# Corded robotic pool cleaner: product brief

**Who needs it**
- Towns, schools and care homes with small teaching and therapy pools. Staff vacuum them by hand, which takes an hour and leaves the walls dirty.
- A purchasing consortium buys 4,000 a year under a framework tender. Bids are ranked on price and proved by test.

**What it does**
- Cleans floors, and walls up to the waterline 1.8 m above, in pools up to 4 m deep.
- Scrubs at least 280 mm of width per pass, at 12 m/min or more.
- Draws at least 270 L/min and keeps particles of 100 µm and larger.
- Carries 2 kg of wet debris.
- Does not ground on drain covers 250 mm wide that stand 14 mm proud.

**Handling**
- At most 480 mm long, 520 mm wide and 340 mm high, free cable excluded, to fit the pool-store shelf.
- At most 14 kg. One person lifts it out by one handle, which bears 250 N.
- Trapped water runs out within 10 s of lifting.
- Debris is emptied, and a blocked pump cleared, at the poolside without tools.
- Wear parts are changed on site with hand tools.

**Power and safety**
- Runs from the consortium's poolside supply: 29 V DC, 200 W, 7 A continuous, 16 A for 5 s. This keeps within the 30 V DC limit for pools in IEC 60364-7-702.
- Works 18 m from the supply.
- IP68.
- An 8.6 mm child-finger probe must not reach the pump's moving parts through the outlet.

**Environment**
- Chlorinated water up to 35 °C; sun at the poolside.

**Price**
- Tender price at most €900, which means a factory cost near €330.

## Design

## What the wall demands

Climbing decides most of this machine. I aim for about 5 N of weight in water. Drag at 0.24 m/s is about 4.5 N (½ × 1000 × 0.24² × 0.13 m² × 1.2). At 305 L/min through a 57 mm outlet, the jet pushes with 10 N (1000 × 0.0051² / 0.0026). With suction I estimate 16 N against the wall. The sponges then need a friction of 9.5/16 = 0.6.

On land, the worst lift is machine, debris, about 8 L of trapped water and some 2.5 L in the soaked sponges: 25 kg, or 245 N. The 250 N handle load just covers a steady lift, but not a jerk. The handles, their feet and screws must therefore hold 500 N, about twice that; a grip 31 mm across would then see 40 MPa, too near PVC's yield, so it is 37 mm across, which brings this down to about 27 MPa.

## Where the motors, filter and floats go

| Choice | Taken | Alternative | Why it loses |
|---|---|---|---|
| Traction | Two gearmotors in a central dry box, one toothed track a side | A gearmotor in each of four rollers | Twice the gearmotors and sealed shafts, plus four wet cable entries; the €330 rules it out |
| | | Gears to the rollers | 191 mm between centres takes two 65 mm idlers a leg between 61 mm wheels: eight idlers whose teeth would grind the grit, where the track's guides are smooth |
| Pump | Propeller | Radial wheel | 0.5 m of head at 2,800 rpm needs a wheel only about 20 mm across, too narrow for the flow |
| Filter | Basket from below, bag folded round the motor box | Bag above the box | The pump and outlet stand there, and the dirt would need ducts up past the box |
| Wall grip | About 3.4 L of foam | A stronger pump | Without the foam's 27 N of lift, the same friction needs nearly four times the press and about 7.5 times the pump power |

The pump stands in the middle with a gearmotor on each side: 57 + 2 × 112 = 281 mm, in a box 306 mm long inside. No cable crosses a moving joint. The left side is the right side turned half round, so one mould each makes both side frames and both covers. That also serves the price.

## Tracks and rollers

47 rpm on 96 mm sponges gives 14 m/min. Each side has two 156 mm sponges in line with its twin across the machine, so 312 mm is scrubbed, with a 30 mm gap at the central supports.

All toothed pulleys have 24 teeth at 8 mm pitch, so the ratio is 1:1. The track is a bought 1,000 mm double-sided belt. Two upper guide wheels on eccentrics take up its length tolerance.

Two drives at 3 N m give 125 N at the sponges (6/0.048), against about 10 N of weight and drag. The rest is for squashed sponge and grit.

At the 6 N m peak the track pulls 196 N at its 30.6 mm pitch radius. If both strands at a roller carry that, the 12 mm axle sees about 87 MPa, well within the 205 MPa yield of 316 stainless.

## Keeping water out of the drives

One housing, moulded and then turned, centres the gearmotor, a 6801 bearing and two lip seals, so they share an axis. The drive pulley is cupped over the housing's end, which brings the track to 15 mm from the bearing. The bearing then takes about 1.4 times the pull, 275 N, and the gearhead about 80 N. The steel gearmotor shaft joins the stainless drive shaft on the dry side.

The box lid closes on a 3 mm cord in a 2.4 mm groove, and outside water presses it shut.

## Pump and outlet

A 55 mm propeller of 64 mm pitch sweeps 397 L/min at 2,800 rpm (2,213 mm² × 64 × 2,800). With 23% slip, 305 L/min remains. The 100 W motor hangs under an aluminium cap that carries its heat into the outflow, which matters in 35 °C water.

The grille turns off by hand through 30 degrees. A ring between its vanes leaves openings of about 7.5 mm.

## Bag, intakes and drains

Two 130 × 30 mm intakes take the flow at about 0.7 m/s. Rubber flaps hold the dirt in when the pump stops. The bag stretches over a rim on the bottom plate, and two sprung hoops hold it open. Four quarter-turn latches release the whole basket.

Five windows a side, behind rubber flaps, drain the hull. Pump suction keeps the flaps shut.

## Materials and processes

At 4,000 a year moulds pay off, and the price rules out housings cut from solid.

| Pieces | Material | Process and what it asks |
|---|---|---|
| Shell, chassis, bottom plate, handles, feet | PVC | Injection moulded; drafted walls of about 4 mm; slides for side features |
| Roller cores and plugs, tensioners | PVC | Injection moulded; split mould for the core's parallel seat |
| Side frames, panels, grille | ASA | Injection moulded; stands sun unpainted |
| Covers, arm plates, roller supports, motor box, lid, bearing housings | PBT-GF30 | Injection moulded; seal and bearing bores cut afterwards |
| Pulleys, guides, bushes, latches | Acetal | Injection moulded; runs wet without grease |
| Propeller; duct | PA6-GF30; ABS | Injection moulded; blades must not overlap |
| Axles, drive shafts | 316 | Turned; seal land ground |
| Hoops; flap strips | 316 | Bent; stamped |
| Pump cap | 6061-T6 | Turned, anodised all over |
| Floats; sponge sleeves | Foam | Moulded or cut from tube |
| Bag; intake flaps; drain valves | Polyester felt; EPDM; EPDM | Die cut and sewn; die cut; moulded |
| Cable sleeve | TPU | Cut from tube |
| Control board | FR4 | Machine placed |

Motors, tracks, bearings, seals, gland, connectors, cable and screws are bought.

## Current down a long lead

The motors draw 4.7 + 2 × 1.1 = 6.9 A rated and about 12 A at their joint peak, within 7 and 16 A. Twenty-three metres of 2.5 mm² lead has 0.35 Ω, so about 25 V arrives at the peak. A crimped stop inside the shell takes cable pull. The lead then loops once round the pump, which lets the shell be lifted before unplugging.

## Building and opening it

1. Screw the board into the box. Build each drive cartridge and push it through the box from inside; add its O-ring, washer and circlip.
2. Fit pump and lid, then test the box at 0.5 bar.
3. Fit the roller supports, drain flaps and floats to the chassis. Screw in the motor unit, plug in the lead and close the shell.
4. Add side frames, axles, rollers and tracks; set the tension; fit the covers.
5. Push in the basket, then screw on the latches with their springs.

For service, a cover comes off with screwdrivers and exposes track, guides and rollers.

## Check against the brief

- **Size:** met; 434 × 465 × 299 mm, the height taken at the cable's strain relief.
- **Mass:** met without the free cable, 12.5 kg; missed with it, since 23 m at about 96 g/m bring this to 14.7 kg. The buyer must say which is meant; if the cable counts, 0.7 kg must come off the machine.
- **Scrubbed width:** met, 312 mm.
- **Speed:** to be tested; 14 m/min is before slip and squashed sponges.
- **Flow:** to be tested; 305 L/min rests on the assumed slip.
- **Filtration:** met by the 70 µm felt; the bag's seams and hem are to be tested.
- **2 kg of debris:** to be tested on the floor; missed on walls, where 2 kg of sand raises the friction needed from 0.6 to about 1.4. Foam to carry the sand's 12 N would float the empty machine, so I ask the buyer whether it may clean the walls first, with an empty bag.
- **Walls to 1.8 m:** to be tested with a clean bag.
- **Drain covers:** to be tested; 16 mm is clear between the tracks, less whatever the sponges squash. Off centre, a track with 3.5 mm beneath it must climb the cover. If it sticks there, the lower guides must sit higher.
- **250 N handle:** met in the grip, about 14 MPa against PVC's yield of about 45; the screwed joints are to be tested at the 500 N of a jerk. That one person can lift 25 kg undrained isn't shown; staff must try it.
- **Draining:** to be tested; I estimate 7 s.
- **Emptying and clearing without tools:** met for emptying, though the latches' thumb force is to be tested. A pump blocked from above is cleared by hand through the outlet. Hair wound under the propeller means taking it off, and a recessed screw would need a screwdriver for that. So a thumb screw 16 mm across holds it, clear above the shell once the grille is off. The water's drag turns this screw tighter; whether it stays tight is to be tested.
- **Wear parts:** met with screwdrivers and a 19 mm spanner for tracks, guides and whole rollers. Stretching a new wet sponge over the 72 mm roller flange is to be tested.
- **Supply:** to be tested; the rated 6.9 A is the supply's full 200 W and leaves only 1% below 7 A. The cable's last 3 m cost 0.1 A of this, since they take another 0.3 V from motors whose speed is held. If the draw is over, the board must slow the pump, which costs flow.
- **18 m reach:** met with 23 m of cable. At 4 m deep, a cable that floats out first and then drops needs 18 + 4 = 22 m, so 20 m would reach only near the surface.
- **Chlorine, 35 °C and sun:** to be tested; chlorine slowly attacks acetal and the NBR seals. Should they degrade, PBT parts and FKM seals must replace them.
- **IP68 at 4 m:** to be tested. The drive seals are ordinary lip seals, commonly rated to 0.5 bar on slow shafts, against 0.4 bar at this depth; if they leak, pressure seals like the pump's are needed.
- **Finger probe:** met with the grille on, whose 7.5 mm openings stop the 8.6 mm probe; missed with it off. It comes off without tools and no switch senses that, so the supply must be off first. A sealed switch must stop the pump as the grille turns. Still to be worked out are its place by the outlet, one more sealed entry into the box for its lead, and whether the propeller runs down before a finger can reach it. The model below doesn't have this switch yet, and must not be released without it.
- **Price:** not costed; parts, moulds and assembly must be summed against the €330 before bidding. Shared side moulds, brushed gearmotors and a single dry box serve it.

Other weak spots: one set screw carries each drive's 6 N m. Its hold must be proved under reversals before release, or the drive shaft's bore given a flat.  The board and flap strips are located by their screws alone.

design.py (build123d, millimetres) builds the pieces and their assembly, and ends with product, the parts list, where each made piece names the folder of its shop programs. Its other words: bodies: what moves as one, the first standing still; joins: how the copies of a body hold; joints: a tree, each at 0 in the pose drawn; after: joints that move first; holds_by: the pair that keeps a setting, or hand, or load; lifted: off the floor for this move; flexible: thin and springy; stops: copies that meet at the end of a range; couples: gears, screws, belts and cables; rolls: how it runs on the floor; cables: drawn only; order: each copy with the way it comes from, and how far; show: about six seconds of the product at work; comes_out: pulls right out; along: threaded on before the wire is fixed; in_place: wound, tied or threaded where it sits; limbs: a latch, tab or flap that bends as part of its piece; yearly: how many are made in a year; spec: the ratings, loads, sizes and flows of such a product; turn: leaves its place by turning; drives: what moves each axis; tools: tool points with their payload. Part 1 of 3:

FILE: design.py
"""Corded wall-climbing pool cleaner: two track drives, four sponge rollers, a propeller pump and a filter bag.

x runs along the roller axes, y is the way of travel (front: -y), z is up. Pieces of a side are drawn with
X = y, Y = z and Z = x of the right side; the left side is the right one turned half round.
"""

import math
from functools import cache

from build123d import *


# ---------------------------------------------------------------- sizes
DRAFT, PIN_DRAFT, SHUT_DRAFT = 1.0, 0.6, 4  # the last where a mould's halves shut on each other
ROOT_BLEND = 0.8  # at the roots of ribs and bosses; walls meet with half their thickness
CORNERS = (45, 135, 225, 315)
# thread-forming screws: diameter -> pilot hole, clearance hole, head, head's height
TAPPING = {2.9: (2.4, 3.3, 5.5, 2.4), 3.5: (2.9, 4.0, 6.6, 2.9), 4.2: (3.5, 4.7, 8.0, 3.5)}

# shell
ARCH_R, ARCH_Z, SHELL_X, SHELL_WALL = 195, 11, 172, 4
LIP_Y, LIP_Z, LIP_ROUND = 148, 134, 4.5
CROWN_R, CROWN_Z = 330, 221.5
FLANK_Z = 208
FLANKS = [(0, 151, 1.45), (56.5, 109, 1.0), (90, 88, 0.7)]  # bearing, distance at FLANK_Z, run for each mm of rise
FLANK_BLENDS, CROWN_BLEND, FOOT_BLEND, POCKET_BLEND, HOLLOW_BLEND = (45, 20), 10, 10, 2.5, 6
SEAT_Z, SEAT_R, SEAT_SLOPE = 223.5, 45, 28
HOLLOW_Y, HOLLOW_Z, HOLLOW_A, HOLLOW_B, HOLLOW_LEAN, HOLLOW_FLOOR_R = 127, 154, 90, 31, 0.2, 260
PANEL_T, PANEL_LOW, PANEL_GAP = 1.2, 166, 0.25
PANEL_GATE_GAP = 0.7  # along its upper edge, where the gate leaves a scar
PANEL_PLAN, PANEL_SWEEP = [(88, 60), (104, 79), (104, 118)], (99, 52)
OUTLET_HOLE_R, OUTLET_BREAK, SEAT_UNDER = 33.9, 0.5, SEAT_Z - SHELL_WALL
SPRUE_AT, SPRUE_WELL_D, SPRUE_WELL = (OUTLET_HOLE_R + 4, 0), 6, 0.3  # the sprue's stub is drilled away under the grille's flange
SHELL_SCREWS = [(sx * 167, sy * 115) for sx in (1, -1) for sy in (-1, 1)]  # a driver reaches them past the rollers

# cable entry, along its own axis
CABLE_LEAN, CABLE_AT, POCKET_R = 34, (-117, 0, 200), 26
POCKET_RIM = (-127, 230, 40, 29.5)  # x, z and half axes of the pocket's mouth
GLAND_D, GLAND_THREAD, NUT_D, NUT_FROM, NUT_TO, SPIRAL_FROM, SPIRAL_TO = 20, 11, 35, 10, 47, 35, 115
LEAD_D, CABLE_D, SLEEVE_BORE, SLEEVE_D, SLEEVE_FROM, SLEEVE_TO, CABLE_TO = 7, 11.5, 11, 14, 121, 200, 241
NUT_THREAD, GLAND_TOP, GRIP_RING_D, GRIP_RING_L = 28, SPIRAL_FROM - 2, 13, 10  # inside the gland
STOP_D, STOP_L, STOP_BORE = 10, 10, 6.2  # sleeve crimped over the jacket and the folded-back aramid core: it takes a pull on the cable
LEAD_END = -GLAND_THREAD - STOP_L

# outlet
OUTLET_R, OUTLET_BORE_R, OUTLET_TOP, OUTLET_FLANGE_R, OUTLET_FLANGE_T, OUTLET_BLEND, VANES, VANE_H = 31.5, 28.7, 253, 41.5, 4, 1, 12, 14
SLITS, SLIT_W, TONGUE_ARC, NIBS, NIB_R = (90, 210, 330), 1.2, 30, 9, 1.2  # each slit frees a sprung tongue of the flange
BAYONET_TURN, BAYONET_R, BAYONET_FROM, BAYONET_TO, BAYONET_T, BAYONET_PLAY = 30, 36, -24, -6, 2.8, 0.2  # the lugs, in degrees from their slits
CLICK_R, CLICK_AT, CLICK_D, CLICK_H = 39, -6, 4, 0.7  # detent under each tongue
GUARD_R, GUARD_H = 20.5, 4  # ring deep between the vanes: it leaves openings of 7.5 mm, too small for a child's finger

# handles: u across, v along the leg
HANDLE_LEAN, HANDLE_AT = 30, (118, 166.5)
TUBE_R, GRIP_R, GRIP_BLEND, HANDLE_WALL = 28, 18.5, 6, 3.5
LEG_U, SEAM_V, GRIP_V, BEND_R, GRIP_U, SHOULDER_U = 131, 27, 95, 52, 48.5, 62.5
LUG_V, LUG_W, LUG_T, GRIP_SCREW_U, FOOT_SCREW_U = 44, 16, 4, 68, 13

# chassis
CHASSIS_X, CHASSIS_Y, CHASSIS_LOW, CHASSIS_TOP, CHASSIS_WALL = 160.2, 104, 21, 136, 4
KNEE_Z, BROW_Y, BROW_Z, FLANGE_T, WALL_SLIP = 58, 143.5, 124, 4, 0.28
CHASSIS_BLEND, FLANGE_BLEND = CHASSIS_WALL / 2, 1.4  # the second keeps clear of the shell screws' heads
NICHE_X, NICHE_Z, NICHE_ROUND, SUPPORT_SCREW = 25, 104, 6, (14, 119)
FRAME_SCREWS = [(s * 78, z) for s in (-1, 1) for z in (58, 114)]
# drains: five windows a side behind a rubber flap; 2300 mm2 past the open flaps let 8 L out in 7 s
DRAIN_X, DRAIN_LOW, DRAIN_TOP, DRAIN_WINDOWS, DRAIN_PITCH, DRAIN_BAR, DRAIN_LAP = 161.5, 26, 62, 5, 17.4, 3, 4
DRAIN_W, DRAIN_T, DRAIN_HINGE, DRAIN_STUD_Z, DRAIN_STUD_D = DRAIN_WINDOWS * DRAIN_PITCH - DRAIN_BAR + 2 * DRAIN_LAP, 1.2, 67, 72, 5
DRAIN_STUDS = [(k * 2 * DRAIN_PITCH, DRAIN_STUD_Z) for k in (-1, 0, 1)]
LATCH_X, LATCH_Y, LATCH_Z, LATCH_POST_TOP = 166.5, 70, 24, 40

# side frame, cover and arms
FRAME_T, FRAME_LOW, FRAME_Y, BAND_LOW = 3, 26, 88, 130
FRAME_OUT = SHELL_X + FRAME_T
COVER_X, COVER_APEX_Z, COVER_R, COVER_LOW_R, COVER_T, COVER_ROUND = 222, 58, 385, 100, 3, 1.5
EDGE_AT, EDGE_ANGLE, EDGE_LOW = (LIP_Y + 0.5, 138), 58.5, 61  # the slanted ends of the arch
COVER_HEM = [(128, 42), (112, 27), (52, 21), (36, 37)]
RIM_SCREW_R, RIM_SCREW_ANGLES = 186.5, (-47.3, -24, 0, 24, 47.3)
SMALL_SCREWS = [(RIM_SCREW_R * math.sin(math.radians(a)), ARCH_Z + RIM_SCREW_R * math.cos(math.radians(a))) for a in RIM_SCREW_ANGLES] + [(-57, 137), (57, 137), (0, 94), (0, 62)]
BIG_SCREWS = [(-76, 151), (76, 151)]
BOSS_X, POST_X, BOSS_FLOOR = 187, 197, 2.5
GROOVES = [((0, 196), (0, 109)), ((54, 183), (34.5, 109)), ((98, 163), (71, 114))]
ARM_ROOT, ARM_R, ARM_TIP_R, ARM_IN, ARM_OUT, ARM_FALL, ARM_ROUND, ARM_BLEND = (69, 75), 25, 21.5, 203, 232, 3, 19, 2
ARM_PLATE_FROM, ARM_SCREWS, ARM_BOSS_X = -7, (0, 48), 218  # along the arm from its root

# rollers
ROLLER_Y, ROLLER_D, SPONGE_FROM, SPONGE_TO = 169, 96, 15, 171
ROLLER_Z, SPONGE_BORE = ROLLER_D / 2, 60
AXLE_D, AXLE_X, AXLE_CHAMFER, AXLE_TAP = 12, 215, 0.8, 9
CORE_R, CORE_FLANGE_R, CORE_END, CORE_WEB, CORE_WALL = 32, 36, 174.5, 156, 3.2
HUB_R, KEY_R, FLOOD_R, KEYS, PLUG_FROM, PLUG_BLEND = 11.5, 17, 18, 3, 7, 1.5
BUSH_D, BUSH_L, BUSH_FLANGE_D, BUSH_FLANGE_T = 16, 14, 20, 1.5
BUSH_WAIST, SUPPORT_W, SUPPORT_WALL, SUPPORT_BLEND = -6.5, 9, 3.5, 1.2

# tracks: double-sided S8M timing belts, whose cords lie on the pitch line
TEETH, PITCH = 24, 8
PITCH_R = TEETH * PITCH / (2 * math.pi)
TRACK_FROM, TRACK_TO = 176.5, 194.5
TRACK_WEB, TRACK_TOOTH, TOOTH_ROOT_W, TOOTH_TIP_W = 0.7, 3.75, 5.2, 3  # the first two from the pitch line, each way
PULLEY_FROM, PULLEY_FLANGE_R, PULLEY_FLANGE_X, PULLEY_DOME_X = 175.5, 33, 195.5, 202.5
UPPER_R, LOWER_R, POST_D = 14, 23, 10
# each upper guide runs on a serrated eccentric; the two set the track's path from 996 to 1003 mm, and its tension to about 50 N
THROW, TENSIONER_D, TENSIONER_AF, TENSIONER_SET, SERRATIONS, SERRATION_H, SERRATION_L = 1.25, 17, 19, 60, 24, 0.7, 4
UPPER_POSTS, LOWER_POSTS = [(-54, 94), (54, 94)], [(-56.5, 34), (56.5, 34)]
POSTS = UPPER_POSTS + LOWER_POSTS

# motor unit
DRIVE_Z = 137
BOX_X, BOX_Y, BOX_CORNER, BOX_WALL, BOX_FLOOR, BOX_TOP, BOX_FLANGE, LID_T = 153, 43, 12, 4, 85, 162, 15, 4
HAUNCH_W, HAUNCH_H, GATE_TAB, BOX_RIB_PITCH, BOX_RIB_H, LID_RIBS = 8, 5, 2, 34, 3.5, (-135, -100, 100, 135)
EAR_Z, LID_TOP = BOX_TOP - BOX_WALL, BOX_TOP + LID_T
LID_SCREW_OUT = 10.5
LID_SCREWS = [(x, s * (BOX_Y + LID_SCREW_OUT)) for x in (-123, -41, 41, 123) for s in (-1, 1)] + [(sx * (BOX_X + LID_SCREW_OUT), sy * 26) for sx in (-1, 1) for sy in (-1, 1)]
BOX_EARS = [(sx * 166.5, sy * 54) for sx in (1, -1) for sy in (-1, 1)]
CORD_D, CORD_OUT, GROOVE_W, GROOVE_DEPTH = 3, 4, 3.8, 2.4
# drive cartridge: one housing centres the gearmotor, the bearing and the seals; the bearing takes 1.4 and the gearhead 0.4 times the track's pull
GEAR_D, GEAR_FACE, GEAR_L, GEARBOX_L, GEAR_PCD, GEAR_PILOT, GEAR_HOLE, GEAR_SHAFT_L = 42, 145, 112, 45, 35, 25, 4.5, 20
BEARING_X, BEARING_D, BEARING_W, SEAL_X, SEAL_D, SEAL_W = 168, 21, 5, 175, 20, 5  # bearing 6801, lip seals 12 x 20 x 5
BARREL_D, BARREL_END, HOUSING_R, HOUSING_T, WING_Y, WING_H = 27, SEAL_X + 2 * SEAL_W, 22, 4, 29, 16
BARREL_PLAY, BEARING_PRESS, HOUSING_BORE, SHOULDER_D, KEY_HOLE_D = 0.04, 0.03, 21.4, 18.5, 6.5
GLAND_X, GLAND_R, GLAND_SEAT_D, GLAND_SEAT_L, GLAND_CORD = 166.5, 17.5, 30.1, 3.8, 2  # for an O-ring 26.5 x 2, which the water presses to the seat's floor
RING_LEAD, RING_LEAD_L = 0.5, 1.5  # its 18 degree lead-ins, ISO 3601-2: at the barrel's end, out of the circlip's groove and into the seat; it is greased with silicone
CLIP_X, CLIP_T, CLIP_ROOT, CLIP_GROOVE = GLAND_X + 1, 1.2, 25.6, 1.3  # circlip 27 x 1.2, DIN 471
MOTOR_SHAFT_D, MOTOR_SHAFT_FLAT = 8, 3
HEAD_D, HEAD_FROM, HEAD_TO, HEAD_BORE, COLLAR_D, SET_SCREW_X, SET_SCREW_D = 19, 148, 167, 17.5, 14.5, 156, 6
SHAFT_D, LAND_D, LEAD_IN_D, LEAD_IN_L, HEX_AF, HEX_FROM, HEX_TO, SHAFT_TAP = 12, 11.9, 10.2, 3.2, 9, 188.5, 201, 9
BOARD_AT, BOARD_SIZE, BOARD_CORNER, BOARD_T, BOARD_HOLES = (77, 0, 94), 76, 3, 1.6, 66
VH, MSTB = (3.96, 1.7, 16.5), (5.08, 1.4, 22)  # JST VH and Phoenix MSTB: pitch, hole, height with the plug
HEADERS = {"J1": (15, 31, 3, MSTB), "J2": (-14, 31, 3, VH), "J3": (-12, -31, 2, VH), "J4": (12, -31, 2, VH)}  # x, y on the board, poles, kind
HEADER_PIN, HEADER_H, SHROUD_H = 1.2, 3.2, 12
PROBE_AT, PROBE_PITCH, PROBE_HOLE, PROBE_L = (-34.5, -3.5), 2.54, 1, 8.5  # its pins end 0.5 above the box's floor
TOWER_R, TOWER_TOP, CAP_R, CAP_T, CAP_SPIGOT, CAP_HUB_R, CAP_HUB_H, CAP_SCREW_R = 41, 187, 57, 4, 8, 13, 5, 51.5
CAP_TOP, PUMP_FACE, SPIGOT_R, CAP_BORE, CAP_TAP = TOWER_TOP + CAP_T, TOWER_TOP - CAP_SPIGOT, TOWER_R - 0.2, 14, 7
RING_ROOT, RING_FROM, RING_TO = 39, 2.3, 5.7  # groove for an O-ring 78 x 2.5, above the motor's face
PUMP_D, PUMP_L, PUMP_FLANGE_D, PUMP_FLANGE_T, PUMP_PCD, PUMP_PILOT = 57, 90, 80, 4, 71, 25
PUMP_SEAL_D, PUMP_SEAL_W = 19, 7  # twin-lip seal 8 x 19 x 7
PROP_R, PROP_HUB_R, PROP_LOW, PROP_TOP, PROP_PITCH, BLADES, BLADE_SPAN, BLADE_T = 27.5, 7.2, 208, 229, 64, 3, 90, 2.8
PUMP_SHAFT_TOP = PROP_TOP - 3
DUCT_LOW, DUCT_TOP, DUCT_R = 206, SEAT_Z - 0.6, 31.2
SOCKET_AT, SOCKET_D, SOCKET_LOW, ELBOW_Z, ELBOW_TURN, ELBOW_L = (-62, 28), 16, 156, 179, 66, 16
SOCKET_GROOVE = 1.2  # for an O-ring 17 x 1.5
LOOP_R, LOOP_Z = 66, 176  # the lead's turn round the pump, which lets the shell be lifted

# filter basket
PLATE_T, RIM_X, RIM_Y, RIM_TOP, RIM_T, RIM_CORNER = 3.5, 137, 96, 33, 2.4, 4
PLATE_LOW = CHASSIS_LOW - PLATE_T
INTAKE_X, INTAKE_Y, INTAKE_L, INTAKE_W, INTAKE_TOP = 62, 50, 130, 30, 31  # their mouths are flush with the plate, which clears drain covers
INTAKE_BARS, INTAKE_BAR_PITCH, FLAP_LAP, SEAT_T = 2, 44, 6, 2.5  # bars and a wide seat carry the shut flap under the hull's head of water
FLAP_T, FLAP_L, FLAP_FROM, FLAP_TO, FLAP_CORNER, STRIP_T, STRIP_W = 1.5, INTAKE_L + 2 * FLAP_LAP, 18, INTAKE_Y + INTAKE_W / 2 + FLAP_LAP, 3, 1.5, 11
FLAP_SCREWS = [(x, FLAP_FROM + STRIP_W / 2) for x in (-55, 0, 55)]
HEM_T, HEM_FROM, HEM_TO, BEAD, BEAD_LOW = 2.5, CHASSIS_LOW, 31.2, 2.3, 31
BEAD_GAP = (47, 80)  # between these y the ends' beads stop, since no slide passes the latches' pockets
BAG_T, BAG_TOP, BAG_VALLEY, BAG_GAP_Y, BAG_FOLD = 1, 144, 74, 60, 12
BAG_X, BAG_Y = RIM_X + HEM_T, RIM_Y + HEM_T + BAG_T
APRON_X, APRON_T, APRON_TOP, LEAD_IN_H, LEAD_IN_ANGLE = BAG_X + BAG_T - 0.2, 3, 34, 3, 25  # wall of the chassis that presses the hem onto the rim's end
PILOT_X, PILOT_Y, PILOT_KNEE, PILOT_TOP, PILOT_CATCH, PILOT_PLAY = 146.5, 95, 32, 44, 6, 0.4  # fins that lead the basket in
HUMP_Y, HUMP_R = (BAG_Y + BAG_GAP_Y) / 2, (BAG_Y - BAG_GAP_Y) / 2
ROD_D, ROD_CHAMFER, HOOP_X, HOOP_BEND, HOOP_SOCKET = 4, 0.5, 128, 20, 16
HOOP_TOP = BAG_TOP - BAG_T - ROD_D / 2
LATCH_T, LATCH_L, LATCH_W, LATCH_HUB_R, LATCH_PIN_D, LATCH_PLAY = 3.5, 18, 11, 8, 6, 1.2
DETENT_R, DETENT_D, DETENT_H, DISC_H = 14, 4, 0.4, 0.8  # the shut latch's pip lies in a dimple of the plate, and lifts two disc springs to leave it
BAY_L, BAY_WALL = LATCH_L + 1, 2.5  # the latches lie in pockets of the plate, 16 mm above the floor
LATCH_STOP_W, LATCH_STOP_L, LATCH_STOP_FROM = 5, 4, 5
LATCH_END, PLATE_X, BAY_TOP = LATCH_Z - LATCH_T - LATCH_PLAY, LATCH_X - LATCH_HUB_R - 0.3, LATCH_Z + 3

# floats of closed-cell foam: with the sponges soaked they leave about 5 N of weight in water, against 16 N of jet and suction on a wall
CORE_FLOAT_D, CORE_FLOAT_BORE, CORE_FLOAT_FROM = 56, 28, 28
BROW_FLOAT_X, BROW_FLOAT_L, BROW_FLOAT_Y, BROW_FLOAT_LOW, BROW_FLOAT_TOP = 30, 124, 103, 70, 148
FLUTES, FLUTE_PITCH, FLUTE_W, FLUTE_DEPTH, FLUTE_LOW = 8, 15, 8, 3, 80  # they keep a way open behind the swollen bag
ROOF_FLOAT_X, ROOF_FLOAT_L, ROOF_FLOAT_Y, ROOF_FLOAT_W, ROOF_FLOAT_LOW = 121, 92, 70, 64, 151


# ---------------------------------------------------------------- forms that many pieces share
def tan(angle):
    return math.tan(math.radians(angle))


def polar(r, angle):
    return (r * math.cos(math.radians(angle)), r * math.sin(math.radians(angle)))


def turned(*points):
    """The outline (r, z) revolved about z; a third number rounds that corner."""
    with BuildPart() as form:
        with BuildSketch(Plane.XZ) as section:
            Polygon(*[point[:2] for point in points], align=None)
            for r, z, radius in (point for point in points if len(point) > 2):
                fillet(section.vertices().sort_by_distance((r, z))[0], radius)
        revolve(axis=Axis.Z)
    return form.part


def peg(d, z0, z1, draft=PIN_DRAFT):
    """A boss or core pin, d across at z0, that grows by its draft toward z1."""
    return turned((0, z0), (d / 2, z0), (d / 2 + abs(z1 - z0) * tan(draft), z1), (0, z1))


def rod(d, z0, z1):
    return peg(d, z0, z1, 0)


def pad(length, width, z0, z1, r=0, draft=DRAFT):
    """A rib, block or pocket of that size at z0, that grows by its draft toward z1."""
    wide, narrow, more = (z1, z0, abs(z1 - z0) * tan(draft)) if draft > 0 else (z0, z1, 0)
    with BuildPart() as form:
        with BuildSketch(Plane((0, 0, wide), x_dir=(1, 0, 0), z_dir=(0, 0, narrow - wide))):
            if r:
                RectangleRounded(length + 2 * more, width + 2 * more, r + more)
            else:
                Rectangle(length + 2 * more, width + 2 * more)
        extrude(amount=abs(z1 - z0), taper=abs(draft))
    return form.part


def sector(r0, r1, z0, z1, first, last, lean=0):
    """Part of a ring, between two bearings; lean widens it at z1."""
    with BuildPart() as form:
        with BuildSketch(Plane.XZ.rotated((0, 0, first))):
            Polygon((r0, z0), (r1, z0), (r1 + lean, z1), (r0 - lean, z1), align=None)
        revolve(axis=Axis.Z, revolution_arc=last - first)
    return form.part


def pip(d, height):
    """A detent's spherical cap on z = 0, or its dimple."""
    r = (d * d / 4 + height * height) / (2 * height)
    with BuildPart() as form:
        with BuildSketch(Plane.XZ):
            with BuildLine():
                RadiusArc((0, height), (d / 2, 0), r)
                Polyline((d / 2, 0), (0, 0), (0, height))
            make_face()
        revolve(axis=Axis.Z)
    return form.part


def pilot(d, mouth, floor):
    """The cored hole of a thread-forming screw."""
    return peg(TAPPING[d][0], mouth, floor, -PIN_DRAFT)


def clearance(d, z0, z1):
    return rod(TAPPING[d][1], z0, z1)


def counterbore(d, low, top):
    """A screw's clearance hole through a boss's floor, and the well for its head."""
    hole, well, seat = TAPPING[d][1] / 2, TAPPING[d][2] / 2 + 0.3, low + BOSS_FLOOR
    return turned((0, low), (hole, low), (hole, seat), (well, seat), (well + (top - seat) * tan(PIN_DRAFT), top), (0, top))


def bush_seat(mouth, end):
    """It has the bush's own taper."""
    return peg(BUSH_D, mouth, end, -PIN_DRAFT)


def mirrored(points):
    """A closed outline from its right half."""
    return [*points, *[(-x, y) for x, y in reversed(points) if x]]


# ---------------------------------------------------------------- places
HALF_TURN = Rot(0, 0, 180)
FLIP = Rot(180, 0, 0)
SIDES = [Plane.YZ.location, HALF_TURN * Plane.YZ.location]  # right, left
ENDS = [HALF_TURN, Location()]  # front, rear
HANDLES = [end * Pos(0, *HANDLE_AT) * Rot(90 - HANDLE_LEAN, 0, 0) * Rot(0, 180, 0) for end in ENDS]  # X = u, Y = v, Z outward
FEET = [handle * Pos(s * LEG_U, 0, 0) * Rot(-90, 0, 0) for handle in HANDLES for s in (-1, 1)]  # Z = v
CABLE = Pos(*CABLE_AT) * Rot(0, -CABLE_LEAN, 0)
FOOT_PAD_V = -SHELL_WALL - 2
LATCHES = [end * Pos(LATCH_X, s * LATCH_Y) for end in reversed(ENDS) for s in (-1, 1)]
INTAKES = [end * Pos(INTAKE_X, 0) for end in ENDS]
CLICKS = [Pos(*polar(CLICK_R, slit + CLICK_AT), SEAT_Z) * FLIP for slit in SLITS]
TENSIONERS = [Pos(*post) * Rot(0, 0, 90 + math.copysign(TENSIONER_SET, post[0])) for post in UPPER_POSTS]
UPPER_GUIDES, LOWER_GUIDES = [tuple((place * Pos(THROW, 0)).position)[:2] for place in TENSIONERS], LOWER_POSTS


# ---------------------------------------------------------------- shell
def raised_centre(inset):
    with BuildPart() as hump:
        with Locations((0, 0, HOLLOW_Z - inset)):
            Box(4 * SHELL_X, 4 * SHELL_X, CROWN_Z + 2 - HOLLOW_Z, align=(Align.CENTER, Align.CENTER, Align.MIN))
        for bearing, reach, run in FLANKS:
            for angle in sorted({bearing, 180 - bearing, 180 + bearing, (360 - bearing) % 360}):
                split(bisect_by=Plane((*polar(reach, angle), FLANK_Z), z_dir=(*polar(1, angle), run)).offset(-inset), keep=Keep.BOTTOM)
        for k, radius in enumerate(FLANK_BLENDS):
            slopes = [e for e in hump.edges() if e.bounding_box().size.Z > 1]
            sharp = sorted(slopes, key=lambda e: abs(e.center().X))
            fillet(sharp[:4] if k else sharp[-4:], radius - inset)
        with BuildSketch(Plane.YZ):
            with Locations((0, CROWN_Z - CROWN_R)):
                Circle(CROWN_R - inset)
        extrude(amount=SHELL_X - 6, both=True, mode=Mode.INTERSECT)
        fillet(hump.faces().sort_by(Axis.Z)[-1].edges(), CROWN_BLEND - inset)
    return hump.part


def finger_hollow(inset):
    """The scoop under the rear handle."""
    with BuildPart() as scoop:
        for rise in (-8, 75):
            with BuildSketch(Plane.XY.offset(HOLLOW_Z + rise)):
                with Locations((0, HOLLOW_Y)):
                    Ellipse(HOLLOW_A + inset + rise * HOLLOW_LEAN, HOLLOW_B + inset + rise * HOLLOW_LEAN)
        loft(ruled=True)
        with BuildSketch(Plane.XZ):
            with Locations((0, HOLLOW_Z + HOLLOW_FLOOR_R)):
                Circle(HOLLOW_FLOOR_R + inset)
        extrude(amount=-2 * HOLLOW_Y, mode=Mode.INTERSECT)
        fillet(scoop.edges(Select.NEW), HOLLOW_BLEND + inset)
    return scoop.part


def cable_pocket(inset):
    x, z, a, b = POCKET_RIM
    with BuildPart() as pocket:
        with BuildSketch(Plane(CABLE).offset(-inset)):
            Circle(POCKET_R + inset * 0.8)
        with BuildSketch(Plane.XY.offset(z)):
            with Locations((x, 0)):
                Ellipse(a + inset * 1.25, b + inset)
        loft(ruled=True)
        fillet(pocket.edges().sort_by(Axis.Z)[0], POCKET_BLEND + inset)
    return pocket.part


@cache
def shell_form(inset, past=0):
    """The shell as a solid, inset under its skin; past lets it run out of the ends and the underside."""
    with BuildPart() as form:
        with BuildSketch(Plane.YZ) as arch:
            with Locations((0, ARCH_Z)):
                Circle(ARCH_R - inset)
            Polygon(*mirrored([(LIP_Y - inset, LIP_Z - past), (LIP_Y - inset - 3, SEAT_Z)]), align=None, mode=Mode.INTERSECT)
            fillet([v for v in arch.vertices() if v.Y > LIP_Z and abs(v.X) > LIP_Y - 10], LIP_ROUND - inset)
        extrude(amount=SHELL_X + past, both=True)
        add(raised_centre(inset))
        fillet(form.edges(Select.NEW), FOOT_BLEND + inset)
        top, r = SEAT_Z - inset, SEAT_R - inset * tan(SEAT_SLOPE / 2)
        add(turned((0, top), (r, top), (r + 10 / tan(SEAT_SLOPE), top - 10), (0, top - 10)))
        with Locations(*ENDS):
            add(finger_hollow(inset), mode=Mode.SUBTRACT)
        if inset >= PANEL_T:  # behind the hollows' crisp rims
            fillet(form.edges(Select.NEW), inset / 2)
        add(cable_pocket(inset), mode=Mode.SUBTRACT)
        if inset in (0, SHELL_WALL):
            fillet(form.edges(Select.NEW), POCKET_BLEND - inset / 4)
    return form.part


def panel_zone(gap=0, upper_gap=0):
    """The room of the rear panel, gap wider at its ends and below."""
    with BuildPart() as zone:
        with BuildSketch(Plane.XY.offset(PANEL_LOW - 1)):
            (x0, y0), (x1, y1), _ = plan = [(x + gap / 2, y - gap) for x, y in PANEL_PLAN]
            more = upper_gap - gap
            Polygon(*mirrored([(x0 - more * (x1 - x0) / (y1 - y0), y0 - more), *plan[1:]]), align=None)
        extrude(amount=SEAT_Z - PANEL_LOW)
        with BuildSketch(Plane.XZ):
            with Locations((0, PANEL_LOW + PANEL_SWEEP[1])):
                Ellipse(PANEL_SWEEP[0] + gap, PANEL_SWEEP[1] + gap)
        extrude(amount=-LIP_Y, mode=Mode.INTERSECT)
    return zone.part


def arch_solid(more=0):
    """The plain cylinder of the arch."""
    with BuildPart() as arch:
        with BuildSketch(Plane.YZ):
            with Locations((0, ARCH_Z)):
                Circle(ARCH_R + more)
        extrude(amount=2 * SHELL_X, both=True)
    return arch.part


FOOT_SCREWS = [foot * Pos(s * FOOT_SCREW_U, 0) for foot in FEET for s in (-1, 1)]
GLAND_HOLE = GLAND_D + 0.5  # M20 cable gland


def make_shell(drilled=True):
    with BuildPart() as shell:
        add(shell_form(0))
        add(shell_form(SHELL_WALL, 1), mode=Mode.SUBTRACT)
        with Locations(*ENDS):
            add(panel_zone(PANEL_GAP, PANEL_GATE_GAP) - shell_form(PANEL_T + 0.1), mode=Mode.SUBTRACT)
        # the outlet's bayonet: notches, dimples, and stops against which the propeller's swirl turns it
        add(turned((0, SEAT_UNDER), (OUTLET_HOLE_R, SEAT_UNDER), (OUTLET_HOLE_R + 0.04, SEAT_Z - OUTLET_BREAK), (OUTLET_HOLE_R + 0.04 + OUTLET_BREAK, SEAT_Z), (0, SEAT_Z)), mode=Mode.SUBTRACT)
        for slit in SLITS:
            notch = slit - BAYONET_TURN
            add(sector(OUTLET_HOLE_R - 1, BAYONET_R + 0.4, SEAT_UNDER, SEAT_Z + 1, notch + BAYONET_FROM - 1, notch + BAYONET_TO + 1, 0.1), mode=Mode.SUBTRACT)
            add(sector(OUTLET_HOLE_R + 0.3, BAYONET_R + 3, SEAT_UNDER - BAYONET_T, SEAT_UNDER + 1, slit + BAYONET_TO + 0.1, slit + BAYONET_TO + 4.5, 0.1))
        with Locations(*CLICKS):
            add(pip(CLICK_D + 0.1, CLICK_H + 0.03), mode=Mode.SUBTRACT)
        # bosses that stand on the chassis
        with BuildPart(mode=Mode.PRIVATE) as bosses:
            with Locations(*SHELL_SCREWS):
                add(peg(7.4, CHASSIS_TOP, CHASSIS_TOP + 35))
            add(arch_solid(-SHELL_WALL / 2), mode=Mode.INTERSECT)
        add(bosses.part)
        with Locations(*SHELL_SCREWS):
            add(pilot(3.5, CHASSIS_TOP, CHASSIS_TOP + 26), mode=Mode.SUBTRACT)
        # pads and holes for the handles' feet
        with Locations(*FOOT_SCREWS):
            add(turned((0, FOOT_PAD_V), (5, FOOT_PAD_V), (8, FOOT_PAD_V + 3.2), (0, FOOT_PAD_V + 3.2)))
        if drilled:
            with Locations(*FOOT_SCREWS):
                add(clearance(4.2, FOOT_PAD_V, 3), mode=Mode.SUBTRACT)
            with Locations(CABLE):
                add(rod(GLAND_HOLE, -SHELL_WALL - 1, 1), mode=Mode.SUBTRACT)
            with Locations((*SPRUE_AT, SEAT_Z)):
                add(turned((0, 0), (SPRUE_WELL_D / 2, 0), (SPRUE_WELL_D / 2, -SPRUE_WELL), (0, -SPRUE_WELL - 0.3 * SPRUE_WELL_D)), mode=Mode.SUBTRACT)
    return shell.part


def make_panel():
    with BuildPart() as panel:
        add(panel_zone())
        add(shell_form(0), mode=Mode.INTERSECT)
        add(shell_form(PANEL_T, 1), mode=Mode.SUBTRACT)
    return panel.part


SPIGOT_OUT, BAYONET_TOP = OUTLET_HOLE_R - 0.2, SEAT_UNDER - BAYONET_PLAY


def make_outlet_grille():
    flange_top, vane_low, low = SEAT_Z + OUTLET_FLANGE_T, OUTLET_TOP - VANE_H, BAYONET_TOP - BAYONET_T
    with BuildPart() as grille:
        add(turned((OUTLET_BORE_R + 0.2, SEAT_Z), (OUTLET_FLANGE_R, SEAT_Z), (OUTLET_FLANGE_R - 0.1, flange_top - 1.5), (OUTLET_FLANGE_R - 2, flange_top - 1.5), (OUTLET_FLANGE_R - 2.1, flange_top),
                   (OUTLET_R + 0.3, flange_top, OUTLET_BLEND), (OUTLET_R - 0.1, OUTLET_TOP), (OUTLET_BORE_R + 0.25, OUTLET_TOP), (OUTLET_BORE_R, vane_low)))
        add(peg(9.5, OUTLET_TOP, vane_low, DRAFT))
        with PolarLocations((OUTLET_BORE_R + 5) / 2, VANES):
            add(pad(OUTLET_BORE_R - 3, 1.2, OUTLET_TOP, vane_low))
        add(turned((GUARD_R - 0.7, vane_low), (GUARD_R - 0.45, vane_low - 1), (GUARD_R + 0.45, vane_low - 1), (GUARD_R + 0.7, vane_low), (GUARD_R + 0.6, vane_low + GUARD_H), (GUARD_R - 0.6, vane_low + GUARD_H)))
        add(peg(5, vane_low, OUTLET_TOP), mode=Mode.SUBTRACT)
        with PolarLocations(OUTLET_FLANGE_R - NIB_R / 2, NIBS, -90):
            add(peg(2 * NIB_R, flange_top - 1.5, SEAT_Z, DRAFT))
        # spigot, lugs and detents of the bayonet
        add(turned((DUCT_R - 1, SEAT_Z + 1), (DUCT_R - 1, SEAT_Z), (DUCT_R + 0.4, SEAT_Z, ROOT_BLEND), (DUCT_R + 0.5, low + 0.6), (DUCT_R + 1, low), (SPIGOT_OUT - 0.1, low),
                   (SPIGOT_OUT, SEAT_Z, ROOT_BLEND), (SPIGOT_OUT + 1, SEAT_Z), (SPIGOT_OUT + 1, SEAT_Z + 1)))
        add([sector(SPIGOT_OUT - 1, BAYONET_R - 0.05, low, BAYONET_TOP, slit + BAYONET_FROM, slit + BAYONET_TO, 0.05) for slit in SLITS])
        with Locations(*CLICKS):
            add(pip(CLICK_D, CLICK_H))
        add(tongue_windows(), mode=Mode.SUBTRACT)
        with Locations(*[Pos(*polar(OUTLET_FLANGE_R - 2, slit)) * Rot(0, 0, slit) for slit in SLITS]):
            add(pad(2 * (OUTLET_FLANGE_R - SPIGOT_OUT - 2), SLIT_W, SEAT_Z, flange_top), mode=Mode.SUBTRACT)
    return grille.part


def tongue_windows():
    """They free the tongues, and let the mould reach the lugs; their outer side and their ends lean, since there it shuts on the core."""
    top, inner, outer = SEAT_Z + OUTLET_FLANGE_T + 1, SPIGOT_OUT - 0.15, BAYONET_R + 0.05
    with BuildPart() as window:
        with BuildSketch(Plane.XZ.rotated((0, 0, -TONGUE_ARC - 2))):
            Polygon((inner, BAYONET_TOP), (outer, BAYONET_TOP), (outer + (top - BAYONET_TOP) * tan(SHUT_DRAFT), top), (inner - 0.1, top), align=None)
        revolve(axis=Axis.Z, revolution_arc=TONGUE_ARC + 4)
        for inward in (90 - TONGUE_ARC, -90):
            split(bisect_by=Plane((0, 0, SEAT_Z), z_dir=(*polar(1, inward), tan(SHUT_DRAFT))))
    return [Rot(0, 0, slit) * window.part for slit in SLITS]


# ---------------------------------------------------------------- handles
@cache
def handle_form(inset):
    """Half a handle as a solid, inset under its skin."""
    r, grip, slip = TUBE_R - inset, GRIP_R - inset, inset * 0.4
    with BuildPart() as form:
        with BuildSketch() as bar:
            with Locations((0, GRIP_V)):
                Polygon(*mirrored([(LEG_U - BEND_R, 0), (LEG_U - BEND_R, r), (SHOULDER_U + slip, r), (GRIP_U + slip, grip)]), align=None)
            for u, radius in ((SHOULDER_U, GRIP_BLEND - inset), (GRIP_U, GRIP_BLEND / 2 + inset)):
                fillet([v for v in bar.vertices() if abs(abs(v.X) - u - slip) < 0.01], radius)
        revolve(axis=Axis((0, GRIP_V, 0), (1, 0, 0)), revolution_arc=180)
        for s in (1, -1):
            with BuildSketch(Plane.XZ.offset(BEND_R - GRIP_V)) as section:
                with Locations((s * LEG_U, 0)):
                    Circle(r)
                split(bisect_by=Plane.XZ, keep=Keep.BOTTOM)
            revolve(axis=Axis((s * (LEG_U - BEND_R), GRIP_V - BEND_R, 0), (0, 0, s)), revolution_arc=90)
            extrude(section.sketch, amount=GRIP_V - BEND_R - SEAM_V, dir=(0, -1, 0))
    return form.part


LUG_SCREWS = [(s * LEG_U, LUG_V) for s in (-1, 1)]
GRIP_SCREWS = [(s * GRIP_SCREW_U, GRIP_V) for s in (-1, 1)]
HANDLE_SEAT = LUG_T / 2 + 3


def make_handle_outer_half():
    with BuildPart() as half:
        add(handle_form(0))
        add(handle_form(HANDLE_WALL), mode=Mode.SUBTRACT)
        for places, low in ((LUG_SCREWS, LUG_T / 2), (GRIP_SCREWS, 0)):
            for u, v in places:
                add(Pos(u, v) * peg(12, low, TUBE_R) & handle_form(HANDLE_WALL / 2))
        with Locations(*LUG_SCREWS, *GRIP_SCREWS):
            add(peg(8, HANDLE_SEAT, TUBE_R + 1), mode=Mode.SUBTRACT)
            add(clearance(3.5, -1, HANDLE_SEAT), mode=Mode.SUBTRACT)
        with Locations(*GRIP_SCREWS):
            add(rod(7.8, 0, 2), mode=Mode.SUBTRACT)  # takes the other half's boss
    return half.part


def make_handle_inner_half():
    with BuildPart() as half:
        add(handle_form(0))
        add(handle_form(HANDLE_WALL), mode=Mode.SUBTRACT)
        for places, low in ((LUG_SCREWS, LUG_T / 2), (GRIP_SCREWS, -2)):
            with Locations(*places):
                add(peg(7.5, low, TUBE_R - HANDLE_WALL / 2))
                add(pilot(3.5, low, TUBE_R - HANDLE_WALL), mode=Mode.SUBTRACT)
    return half.part


def foot_form(inset, low=-12):
    """The foot as a solid: a cup with a neck that enters the handle."""
    neck = TUBE_R - HANDLE_WALL - 0.15
    return turned((0, low), (TUBE_R + 0.4 - inset, low), (TUBE_R - inset, SEAM_V - inset), (neck - inset, SEAM_V - inset), (neck - 0.1 - inset, SEAM_V + 6 - inset), (neck - 0.8 - inset, SEAM_V + 7 - inset), (0, SEAM_V + 7 - inset))


def make_handle_foot():
    with BuildPart() as foot:
        add(foot_form(0))
        add(foot_form(HANDLE_WALL, -13), mode=Mode.SUBTRACT)
        with Locations((-FOOT_SCREW_U, 0), (FOOT_SCREW_U, 0)):
            add(peg(8.6, -3, SEAM_V + 5))
            add(pilot(4.2, -3, SEAM_V + 3), mode=Mode.SUBTRACT)
        add(pad(LUG_W, LUG_T - 0.3, LUG_V + 7, SEAM_V + 6, draft=PIN_DRAFT))  # lug for the handle's screw
        with Locations(Pos(0, 0, LUG_V) * Rot(90, 0, 0)):
            add(clearance(3.5, -LUG_T, LUG_T), mode=Mode.SUBTRACT)
        add(FEET[-1].inverse() * arch_solid(), mode=Mode.SUBTRACT)
    return foot.part


def make_handle_float():
    with BuildPart() as foam:
        add(handle_form(HANDLE_WALL - 0.2))
        add(pad(4 * LEG_U, 2 * SEAM_V + 15, 0, TUBE_R), mode=Mode.SUBTRACT)
        with Locations(*LUG_SCREWS):
            add(pad(LUG_W + 2, 24, 0, TUBE_R, 3), mode=Mode.SUBTRACT)
        with Locations(*GRIP_SCREWS):
            add(peg(13, 0, TUBE_R, DRAFT), mode=Mode.SUBTRACT)
        mirror(about=Plane.XY)
    return foam.part


def make_roof_float():
    with BuildPart() as foam:
        with Locations((0, ROOF_FLOAT_Y)):
            add(pad(ROOF_FLOAT_L - 2, ROOF_FLOAT_W - 2, ROOF_FLOAT_LOW, ARCH_Z + ARCH_R, 3))
        add(arch_solid(-SHELL_WALL), mode=Mode.INTERSECT)
        add(pad(2 * BOX_X, 2 * (BOX_Y + BOX_FLANGE + 3), LID_TOP + 6, ROOF_FLOAT_LOW), mode=Mode.SUBTRACT)  # clears the motor unit
    return foam.part


# ---------------------------------------------------------------- chassis
@cache
def chassis_form(inset, past=0):
    slip = inset * WALL_SLIP
    with BuildPart() as form:
        with BuildSketch(Plane.YZ):
            Polygon(*mirrored([(CHASSIS_Y - inset, CHASSIS_LOW - past), (CHASSIS_Y + 0.6 - inset, KNEE_Z + slip), (BROW_Y - inset, BROW_Z + slip), (BROW_Y + 0.2 - inset, CHASSIS_TOP + past)]), align=None)
        extrude(amount=SHELL_X, both=True)
        add(pad(2 * (CHASSIS_X - inset), 3 * BROW_Y, CHASSIS_LOW - past, CHASSIS_TOP + past), mode=Mode.INTERSECT)
        if inset:
            fillet([e for e in form.edges() if abs(e.center().X) > 1 and e.bounding_box().size.Z > 1], CHASSIS_BLEND)
        with BuildPart(mode=Mode.PRIVATE) as niche:  # of a roller support
            add(pad(2 * (NICHE_X + inset), 50 + 2 * inset, NICHE_Z + inset, KNEE_Z - 4))
            fillet(niche.faces().sort_by(Axis.Z)[-1].edges().filter_by(Axis.Y), NICHE_ROUND + inset)
            fillet(niche.faces().sort_by(Axis.Y)[0].edges().group_by(Axis.Z)[-1], CHASSIS_BLEND + inset)
        with Locations(*[end * Pos(0, CHASSIS_Y + 1.5 + 25) for end in ENDS]):
            add(niche.part, mode=Mode.SUBTRACT)
    return form.part


SUPPORT_SCREWS = [end * Pos(s * SUPPORT_SCREW[0], SUPPORT_SCREW[1]) for end in ENDS for s in (-1, 1)]
DRAIN_SEAT_TOP = 2 * DRAIN_STUD_Z - DRAIN_HINGE


def apron():
    """It backs the bag's hem at one end; ribs tie it to the wall, and keep the cloth off the drain's windows."""
    wall = CHASSIS_X - CHASSIS_WALL
    with BuildPart() as form:
        with Locations((APRON_X + APRON_T / 2, 0)):
            add(pad(APRON_T, 2 * (CHASSIS_Y - 1), CHASSIS_LOW + LEAD_IN_H, APRON_TOP, draft=-DRAFT))
            add(pad(APRON_T, 2 * (CHASSIS_Y - 1), CHASSIS_LOW + LEAD_IN_H, CHASSIS_LOW, draft=-DRAFT))
        with Locations(((APRON_X + wall) / 2 + 1.5, 0)), GridLocations(0, DRAIN_PITCH, 1, DRAIN_WINDOWS + 1):
            add(pad(wall - APRON_X, DRAIN_BAR - 0.6, CHASSIS_LOW + LEAD_IN_H, APRON_TOP - 1, draft=-PIN_DRAFT))
        with Locations((wall, 0)), GridLocations(0, DRAIN_PITCH, 1, DRAIN_WINDOWS + 1):
            add(pad(5, DRAIN_BAR - 0.8, APRON_TOP - 1, DRAIN_HINGE, draft=-PIN_DRAFT))
    return form.part


def latch_bay(wall, top, low, draft=DRAFT):
    """The pocket in which a latch swings, wall larger all round, from the latch's pin."""
    return Pos(-(BAY_L + wall) / 2, 0) * pad(BAY_L + wall, 2 * (BAY_L + wall), top, low, draft=draft)


def bay_window():
    """The chassis's room for the bottom plate's pocket."""
    return latch_bay(BAY_WALL + 0.5, BAY_TOP + 0.2, CHASSIS_LOW, SHUT_DRAFT)

def make_chassis():
    with BuildPart() as chassis:
        add(chassis_form(0))
        add(pad(2 * SHELL_X, 2 * BROW_Y, CHASSIS_TOP - FLANGE_T, CHASSIS_TOP, draft=-DRAFT))
        with BuildSketch(Plane.XZ) as cove:  # under the flanges
            wall = chassis_wall_x(CHASSIS_TOP - FLANGE_T) + CHASSIS_WALL
            Polygon(*mirrored([(wall - 3 * tan(DRAFT), CHASSIS_TOP - FLANGE_T - 3), (wall, CHASSIS_TOP - FLANGE_T), (wall + 3, CHASSIS_TOP - FLANGE_T), (wall + 3, CHASSIS_TOP - 1)]), align=None)
            fillet([v for v in cove.vertices() if abs(abs(v.X) - wall) < 0.01], FLANGE_BLEND)
        extrude(amount=BROW_Y - 0.2, both=True)
        with Locations(*BOX_EARS):  # posts of the motor unit
            add(peg(8, EAR_Z, CHASSIS_TOP))
            add(pilot(3.5, EAR_Z, EAR_Z - 14), mode=Mode.SUBTRACT)
            add(peg(3.8, EAR_Z - 16, CHASSIS_TOP - FLANGE_T), mode=Mode.SUBTRACT)
        with Locations(*[side * Pos(y, z) for side in SIDES for y, z in FRAME_SCREWS]):
            add(peg(8, SHELL_X, CHASSIS_X))
        with Locations(*[side * Pos(0, (CHASSIS_LOW + DRAIN_SEAT_TOP) / 2) for side in SIDES]):  # seats of the drain flaps
            add(pad(DRAIN_W + 1, DRAIN_SEAT_TOP - CHASSIS_LOW, DRAIN_X, CHASSIS_X - 1, draft=0))
        add(chassis_form(CHASSIS_WALL, 1), mode=Mode.SUBTRACT)
        with Locations(*ENDS):
            add(apron())
        add(pad(2 * APRON_X, 2 * (CHASSIS_Y - CHASSIS_WALL), CHASSIS_LOW + LEAD_IN_H, CHASSIS_LOW, draft=LEAD_IN_ANGLE), mode=Mode.SUBTRACT)  # lead-in for the bag's hem
        with Locations(*LATCHES):
            add(bay_window(), mode=Mode.SUBTRACT)
        with Locations(*[side * Pos(y, z) for side in SIDES for y, z in FRAME_SCREWS]):
            add(pilot(3.5, SHELL_X, SHELL_X - 11.5), mode=Mode.SUBTRACT)
        with Locations(*SIDES):
            add(drain_holes(), mode=Mode.SUBTRACT)
        with Locations(*[side * Pos(0, DRIVE_Z) for side in SIDES]):  # cradle for the motor box's gland and the side frame's nose
            add(rod(2 * GLAND_R + 1.2, CHASSIS_X - 6, SHELL_X + 1), mode=Mode.SUBTRACT)
        with Locations(*SHELL_SCREWS):
            add(clearance(3.5, CHASSIS_TOP - FLANGE_T, CHASSIS_TOP), mode=Mode.SUBTRACT)
        with Locations(*SUPPORT_SCREWS):
            add(peg(8.6, NICHE_Z + 16, NICHE_Z + 1))
            add(pilot(4.2, NICHE_Z, NICHE_Z + 13.5), mode=Mode.SUBTRACT)
        with Locations(*LATCHES):  # posts and stops of the latches
            add(latch_post())
    return chassis.part


def latch_post():
    with BuildPart() as post:
        add(peg(8.6, LATCH_Z, LATCH_POST_TOP))
        add(rod(LATCH_PIN_D, LATCH_END, LATCH_Z))
        with Locations((-5, 0)):
            add(pad(5, 3, BAY_TOP + 0.2, LATCH_POST_TOP, draft=PIN_DRAFT))
        with Locations((0, LATCH_STOP_FROM + LATCH_STOP_L / 2 - 1)):
            add(pad(LATCH_STOP_W, LATCH_STOP_L + 2, LATCH_Z, LATCH_POST_TOP, draft=PIN_DRAFT))
        with Locations((0, LATCH_STOP_FROM + LATCH_STOP_L / 2)):
            add(pad(LATCH_STOP_W, LATCH_STOP_L, LATCH_Z - 3, LATCH_Z, draft=0))
        add(pilot(2.9, LATCH_END, LATCH_POST_TOP - 3), mode=Mode.SUBTRACT)
    return post.part


def flutes():
    with BuildPart() as cuts:
        with Locations(Pos(0, 0, BROW_FLOAT_TOP) * Rot(-90, 0, 0)), GridLocations(FLUTE_PITCH, 0, FLUTES, 1):
            add(pad(FLUTE_W, 2 * (BROW_FLOAT_TOP - FLUTE_LOW), BROW_FLOAT_Y, BROW_FLOAT_Y + FLUTE_DEPTH, draft=-20))
    return cuts.part


def make_brow_float():  # it lies on the chassis's sloping wall, clear of the bag and the shell
    wall, knee = BROW_Y - CHASSIS_WALL, (CHASSIS_Y + 0.6 - CHASSIS_WALL, KNEE_Z + CHASSIS_WALL * WALL_SLIP)
    with BuildPart() as foam:
        with BuildSketch(Plane.YZ):
            Polygon(knee, (wall, BROW_Z + CHASSIS_WALL * WALL_SLIP), (wall, CHASSIS_TOP + 4), (wall - 10, BROW_FLOAT_TOP + 2), (knee[0], BROW_FLOAT_TOP + 2), align=None)
        extrude(amount=BROW_FLOAT_L, both=True)
        with Locations(Pos(0, 0, (BROW_FLOAT_LOW + BROW_FLOAT_TOP) / 2) * Rot(-90, 0, 0)):
            add(pad(BROW_FLOAT_L, BROW_FLOAT_TOP - BROW_FLOAT_LOW, BROW_FLOAT_Y, BROW_Y, 3, -DRAFT), mode=Mode.INTERSECT)
        add(flutes(), mode=Mode.SUBTRACT)
    return foam.part


def chassis_wall_x(z):
    """The inside of the chassis's end wall at height z."""
    return CHASSIS_X - CHASSIS_WALL + (z - CHASSIS_LOW) * tan(DRAFT)


def drain_holes():
    with BuildPart() as holes:
        with Locations((0, (DRAIN_LOW + DRAIN_TOP) / 2)), GridLocations(DRAIN_PITCH, 0, DRAIN_WINDOWS, 1):
            add(pad(DRAIN_PITCH - DRAIN_BAR, DRAIN_TOP - DRAIN_LOW, DRAIN_X, CHASSIS_X - 6, 2, -DRAFT))
        with Locations(*DRAIN_STUDS):
            add(peg(DRAIN_STUD_D, CHASSIS_X - 6, DRAIN_X))
    return holes.part


def make_drain_valve():  # the pump's suction keeps it shut, the hull's water swings it open
    neck = chassis_wall_x(DRAIN_STUD_Z) - DRAIN_X + 0.2  # the studs are stretched and draw its top onto the seat
    r, low = DRAIN_STUD_D / 2 + 0.1, DRAIN_LOW - DRAIN_LAP
    with BuildPart() as valve:
        with Locations((0, (low + DRAIN_SEAT_TOP) / 2)):
            add(pad(DRAIN_W, DRAIN_SEAT_TOP - low, 0, DRAIN_T, 2, 0))
        with Locations((0, DRAIN_STUD_Z)):
            add(pad(DRAIN_W, DRAIN_SEAT_TOP - DRAIN_HINGE, DRAIN_T, 2 * DRAIN_T, 2, 0))
        with Locations(*DRAIN_STUDS):
            add(turned((0, 0), (r, 0), (r, neck), (r + 0.7, neck), (r + 0.7, neck - 0.8), (r - 1, neck - 3.6), (0, neck - 3.6)))
    return valve.part


def make_roller_support():
    back = CHASSIS_Y + 1.6
    nose, heel = ROLLER_Y + 14, KNEE_Z + 8
    outline = [(back, NICHE_Z), (135, NICHE_Z), (nose, ROLLER_Z + 13), (nose, ROLLER_Z - 8), (nose - 6, ROLLER_Z - 13), (ROLLER_Y - 9, ROLLER_Z - 13), (back, heel)]
    saddle = [(back, NICHE_Z), (131, NICHE_Z), (131, NICHE_Z - SUPPORT_WALL - 1), (back + SUPPORT_WALL + 3, NICHE_Z - SUPPORT_WALL - 3), (back + SUPPORT_WALL, heel), (back, heel)]
    web, reach, hub = 1.6, NICHE_X - NICHE_ROUND, PLUG_FROM - BUSH_FLANGE_T - 0.5
    with BuildPart() as support:
        with BuildSketch() as side:
            Polygon(*reversed(outline), align=None)
        extrude(amount=SUPPORT_W / 2, taper=PIN_DRAFT)
        with BuildSketch():
            Polygon(*reversed(saddle), align=None)
        extrude(amount=reach, taper=PIN_DRAFT)
        with BuildPart(mode=Mode.SUBTRACT) as pocket:
            with BuildSketch(Plane.XY.offset(web)) as floor:
                add(side.sketch)
                offset(amount=-SUPPORT_WALL, kind=Kind.INTERSECTION)
                fillet(floor.vertices(), SUPPORT_BLEND + 0.3)
            extrude(amount=reach, dir=(0, 0, 1), taper=-PIN_DRAFT)
            fillet(pocket.edges().group_by(Axis.Z)[0], SUPPORT_BLEND)
        with Locations((ROLLER_Y, ROLLER_Z)):
            add(turned((0, 0), (11, 0), (11, web), (9.04, web, SUPPORT_BLEND), (9, hub), (0, hub)))
            add(peg(AXLE_D + 0.15, 0, SUPPORT_W), mode=Mode.SUBTRACT)
        fillet(support.edges().sort_by_distance((back, NICHE_Z, reach / 2))[0], CHASSIS_BLEND + 0.2)  # clears the niche's corner
        with Locations(Pos(SUPPORT_SCREW[1], NICHE_Z, SUPPORT_SCREW[0]) * Rot(90, 0, 0)):
            add(clearance(4.2, -1, 5), mode=Mode.SUBTRACT)
        mirror(about=Plane.XY)
    return support.part


# ---------------------------------------------------------------- side frame, cover and arms
def cover_x(z):
    """How far out the side cover stands at height z."""
    r = COVER_R if z > COVER_APEX_Z else COVER_LOW_R
    return COVER_X - r + math.sqrt(r * r - (z - COVER_APEX_Z) ** 2)


@cache
def under_cover(inset):
    """All that lies inboard of the cover's bowed face, inset under it."""
    high, low = polar(COVER_R - inset, 28), polar(COVER_LOW_R - inset, -40)
    with BuildPart() as room:
        with BuildSketch(Plane((0, 0, 0), x_dir=(0, 0, 1), z_dir=(-1, 0, 0))):
            with BuildLine():
                top = RadiusArc((COVER_X - inset, COVER_APEX_Z), (COVER_X - COVER_R + high[0], COVER_APEX_Z + high[1]), inset - COVER_R)
                foot = RadiusArc((COVER_X - inset, COVER_APEX_Z), (COVER_X - COVER_LOW_R + low[0], COVER_APEX_Z + low[1]), COVER_LOW_R - inset)
                Polyline(top @ 1, (100, (top @ 1).Y), (100, (foot @ 1).Y), foot @ 1)
            make_face()
        extrude(amount=260, both=True)
    return room.part


def edge_y(z, inset=0):
    """The slanted end of the arch at height z."""
    return EDGE_AT[0] + (z - EDGE_AT[1]) / tan(EDGE_ANGLE) - inset / math.sin(math.radians(EDGE_ANGLE))


def arch_outline(inset, low, skirt=()):
    """The arch with its slanted ends down to low, and what hangs under it."""
    with BuildSketch() as outline:
        Polygon(*mirrored([*reversed(skirt), (edge_y(low, inset), low), (edge_y(SEAT_Z, inset), SEAT_Z)]), align=None)
        with Locations((0, ARCH_Z)):
            Circle(ARCH_R - inset, mode=Mode.INTERSECT)
    return outline.sketch


def arch_prism(insets, lows, heights, skirts=((), ())):
    with BuildPart() as prism:
        loft([Pos(0, 0, z) * arch_outline(inset, low, skirt).face() for inset, low, z, skirt in zip(insets, lows, heights, skirts)], ruled=True)
    return prism.part


NOSE_X = CLIP_X + CLIP_T + 0.7


def serration(play, length):
    """The teeth at the foot of an upper post, or their socket in the tensioner."""
    with BuildPart() as teeth:
        for z, less in ((FRAME_OUT + 1, 0), (FRAME_OUT + 1 + length, length * tan(DRAFT))):
            with BuildSketch(Plane.XY.offset(z)):
                Polygon(*[polar(POST_D / 2 + 0.15 + play - less + SERRATION_H * (k % 2), 180 * k / SERRATIONS) for k in range(2 * SERRATIONS)], align=None)
        loft(ruled=True)
    return teeth.part


def make_side_frame():
    with BuildPart() as frame:
        add(arch_prism((0, 0.7), (BAND_LOW, BAND_LOW + 0.7), (SHELL_X, COVER_X)))
        with BuildPart(mode=Mode.SUBTRACT) as hollow:
            add(arch_prism((3.6, 3.0), (BAND_LOW - 9, BAND_LOW - 9), (FRAME_OUT, COVER_X + 1)))
            fillet([e for e in hollow.edges() if e.bounding_box().min.Z < FRAME_OUT + 1 and e.center().Y > BAND_LOW - 5], FRAME_T / 2)
        add(under_cover(COVER_T), mode=Mode.INTERSECT)
        with BuildSketch(Plane.XY.offset(SHELL_X)):  # wall behind the track
            Polygon(*mirrored([(FRAME_Y - 18, FRAME_LOW), (FRAME_Y, FRAME_LOW + 18), (FRAME_Y, BAND_LOW - 12), (FRAME_Y + 13, BAND_LOW + 1)]), align=None)
        extrude(amount=FRAME_T, dir=(0, 0, 1))
        with BuildSketch(Plane((0, ARCH_Z, 0), x_dir=(*polar(1, 58), 0), z_dir=(*polar(1, -32), 0))):  # ledge under the shell
            r = ARCH_R - SHELL_WALL - 0.2
            Polygon((r, SHELL_X), (r - 2.4, SHELL_X), (r - 2.2, SHELL_X - 4), (r - 0.3, SHELL_X - 4), align=None)
        revolve(axis=Axis((0, ARCH_Z, 0), (0, 0, 1)), revolution_arc=64)
        with Locations(*[Pos(0, ARCH_Z) * Rot(0, 0, -a) * Pos(0, RIM_SCREW_R + 4) for a in RIM_SCREW_ANGLES]):
            add(pad(2.4, 5, BOSS_X - 1, FRAME_OUT))
        for places, d in ((SMALL_SCREWS, 2.9), (BIG_SCREWS, 4.2)):
            with Locations(*places):
                add(peg(2.3 * d, BOSS_X, FRAME_OUT))
                add(pilot(d, BOSS_X, FRAME_OUT - 0.5), mode=Mode.SUBTRACT)
        with Locations(*UPPER_POSTS):  # seats of the tensioners
            add(rod(TENSIONER_D + 7, FRAME_OUT, FRAME_OUT + 1))
            add(serration(0, SERRATION_L))
        with Locations(*POSTS):  # posts of the guide wheels
            add(peg(POST_D - 0.4, POST_X, FRAME_OUT, 0.5))
            add(rod(POST_D + 4, FRAME_OUT, FRAME_OUT + 1))
            add(pilot(4.2, POST_X, POST_X - 13), mode=Mode.SUBTRACT)
            add(peg(4.4, POST_X - 15, SHELL_X), mode=Mode.SUBTRACT)
        with Locations((0, DRIVE_Z)):  # nose that closes the chassis's cradle, clear of the drive cartridge
            add(peg(2 * GLAND_R, NOSE_X, SHELL_X))
            add(peg(BARREL_D + 1.5, NOSE_X, FRAME_OUT), mode=Mode.SUBTRACT)
        with Locations(*FRAME_SCREWS):
            add(clearance(3.5, SHELL_X, FRAME_OUT), mode=Mode.SUBTRACT)
    return frame.part


ARM_L = math.dist(ARM_ROOT, (ROLLER_Y, ROLLER_Z))
ARM_SLANT = math.degrees(math.atan2(ROLLER_Z - ARM_ROOT[1], ROLLER_Y - ARM_ROOT[0]))
ARMS = [Pos(s * ARM_ROOT[0], ARM_ROOT[1]) * Rot(0, 0, 90 + s * (ARM_SLANT - 90)) for s in (-1, 1)]  # X runs from the root to the axle


def arm_outline(inset):
    """It narrows from the root to the axle."""
    root, tip, flank = ARM_R - inset, ARM_TIP_R - inset, math.degrees(math.acos((ARM_R - ARM_TIP_R) / ARM_L))
    (x0, y0), (x1, y1) = polar(root, flank), polar(tip, flank)
    with BuildSketch() as outline:
        with BuildLine():
            ThreePointArc((x0, y0), (-root, 0), (x0, -y0))
            Line((x0, -y0), (ARM_L + x1, -y1))
            ThreePointArc((ARM_L + x1, -y1), (ARM_L + tip, 0), (ARM_L + x1, y1))
            Line((ARM_L + x1, y1), (x0, y0))
        make_face()
    return outline.sketch
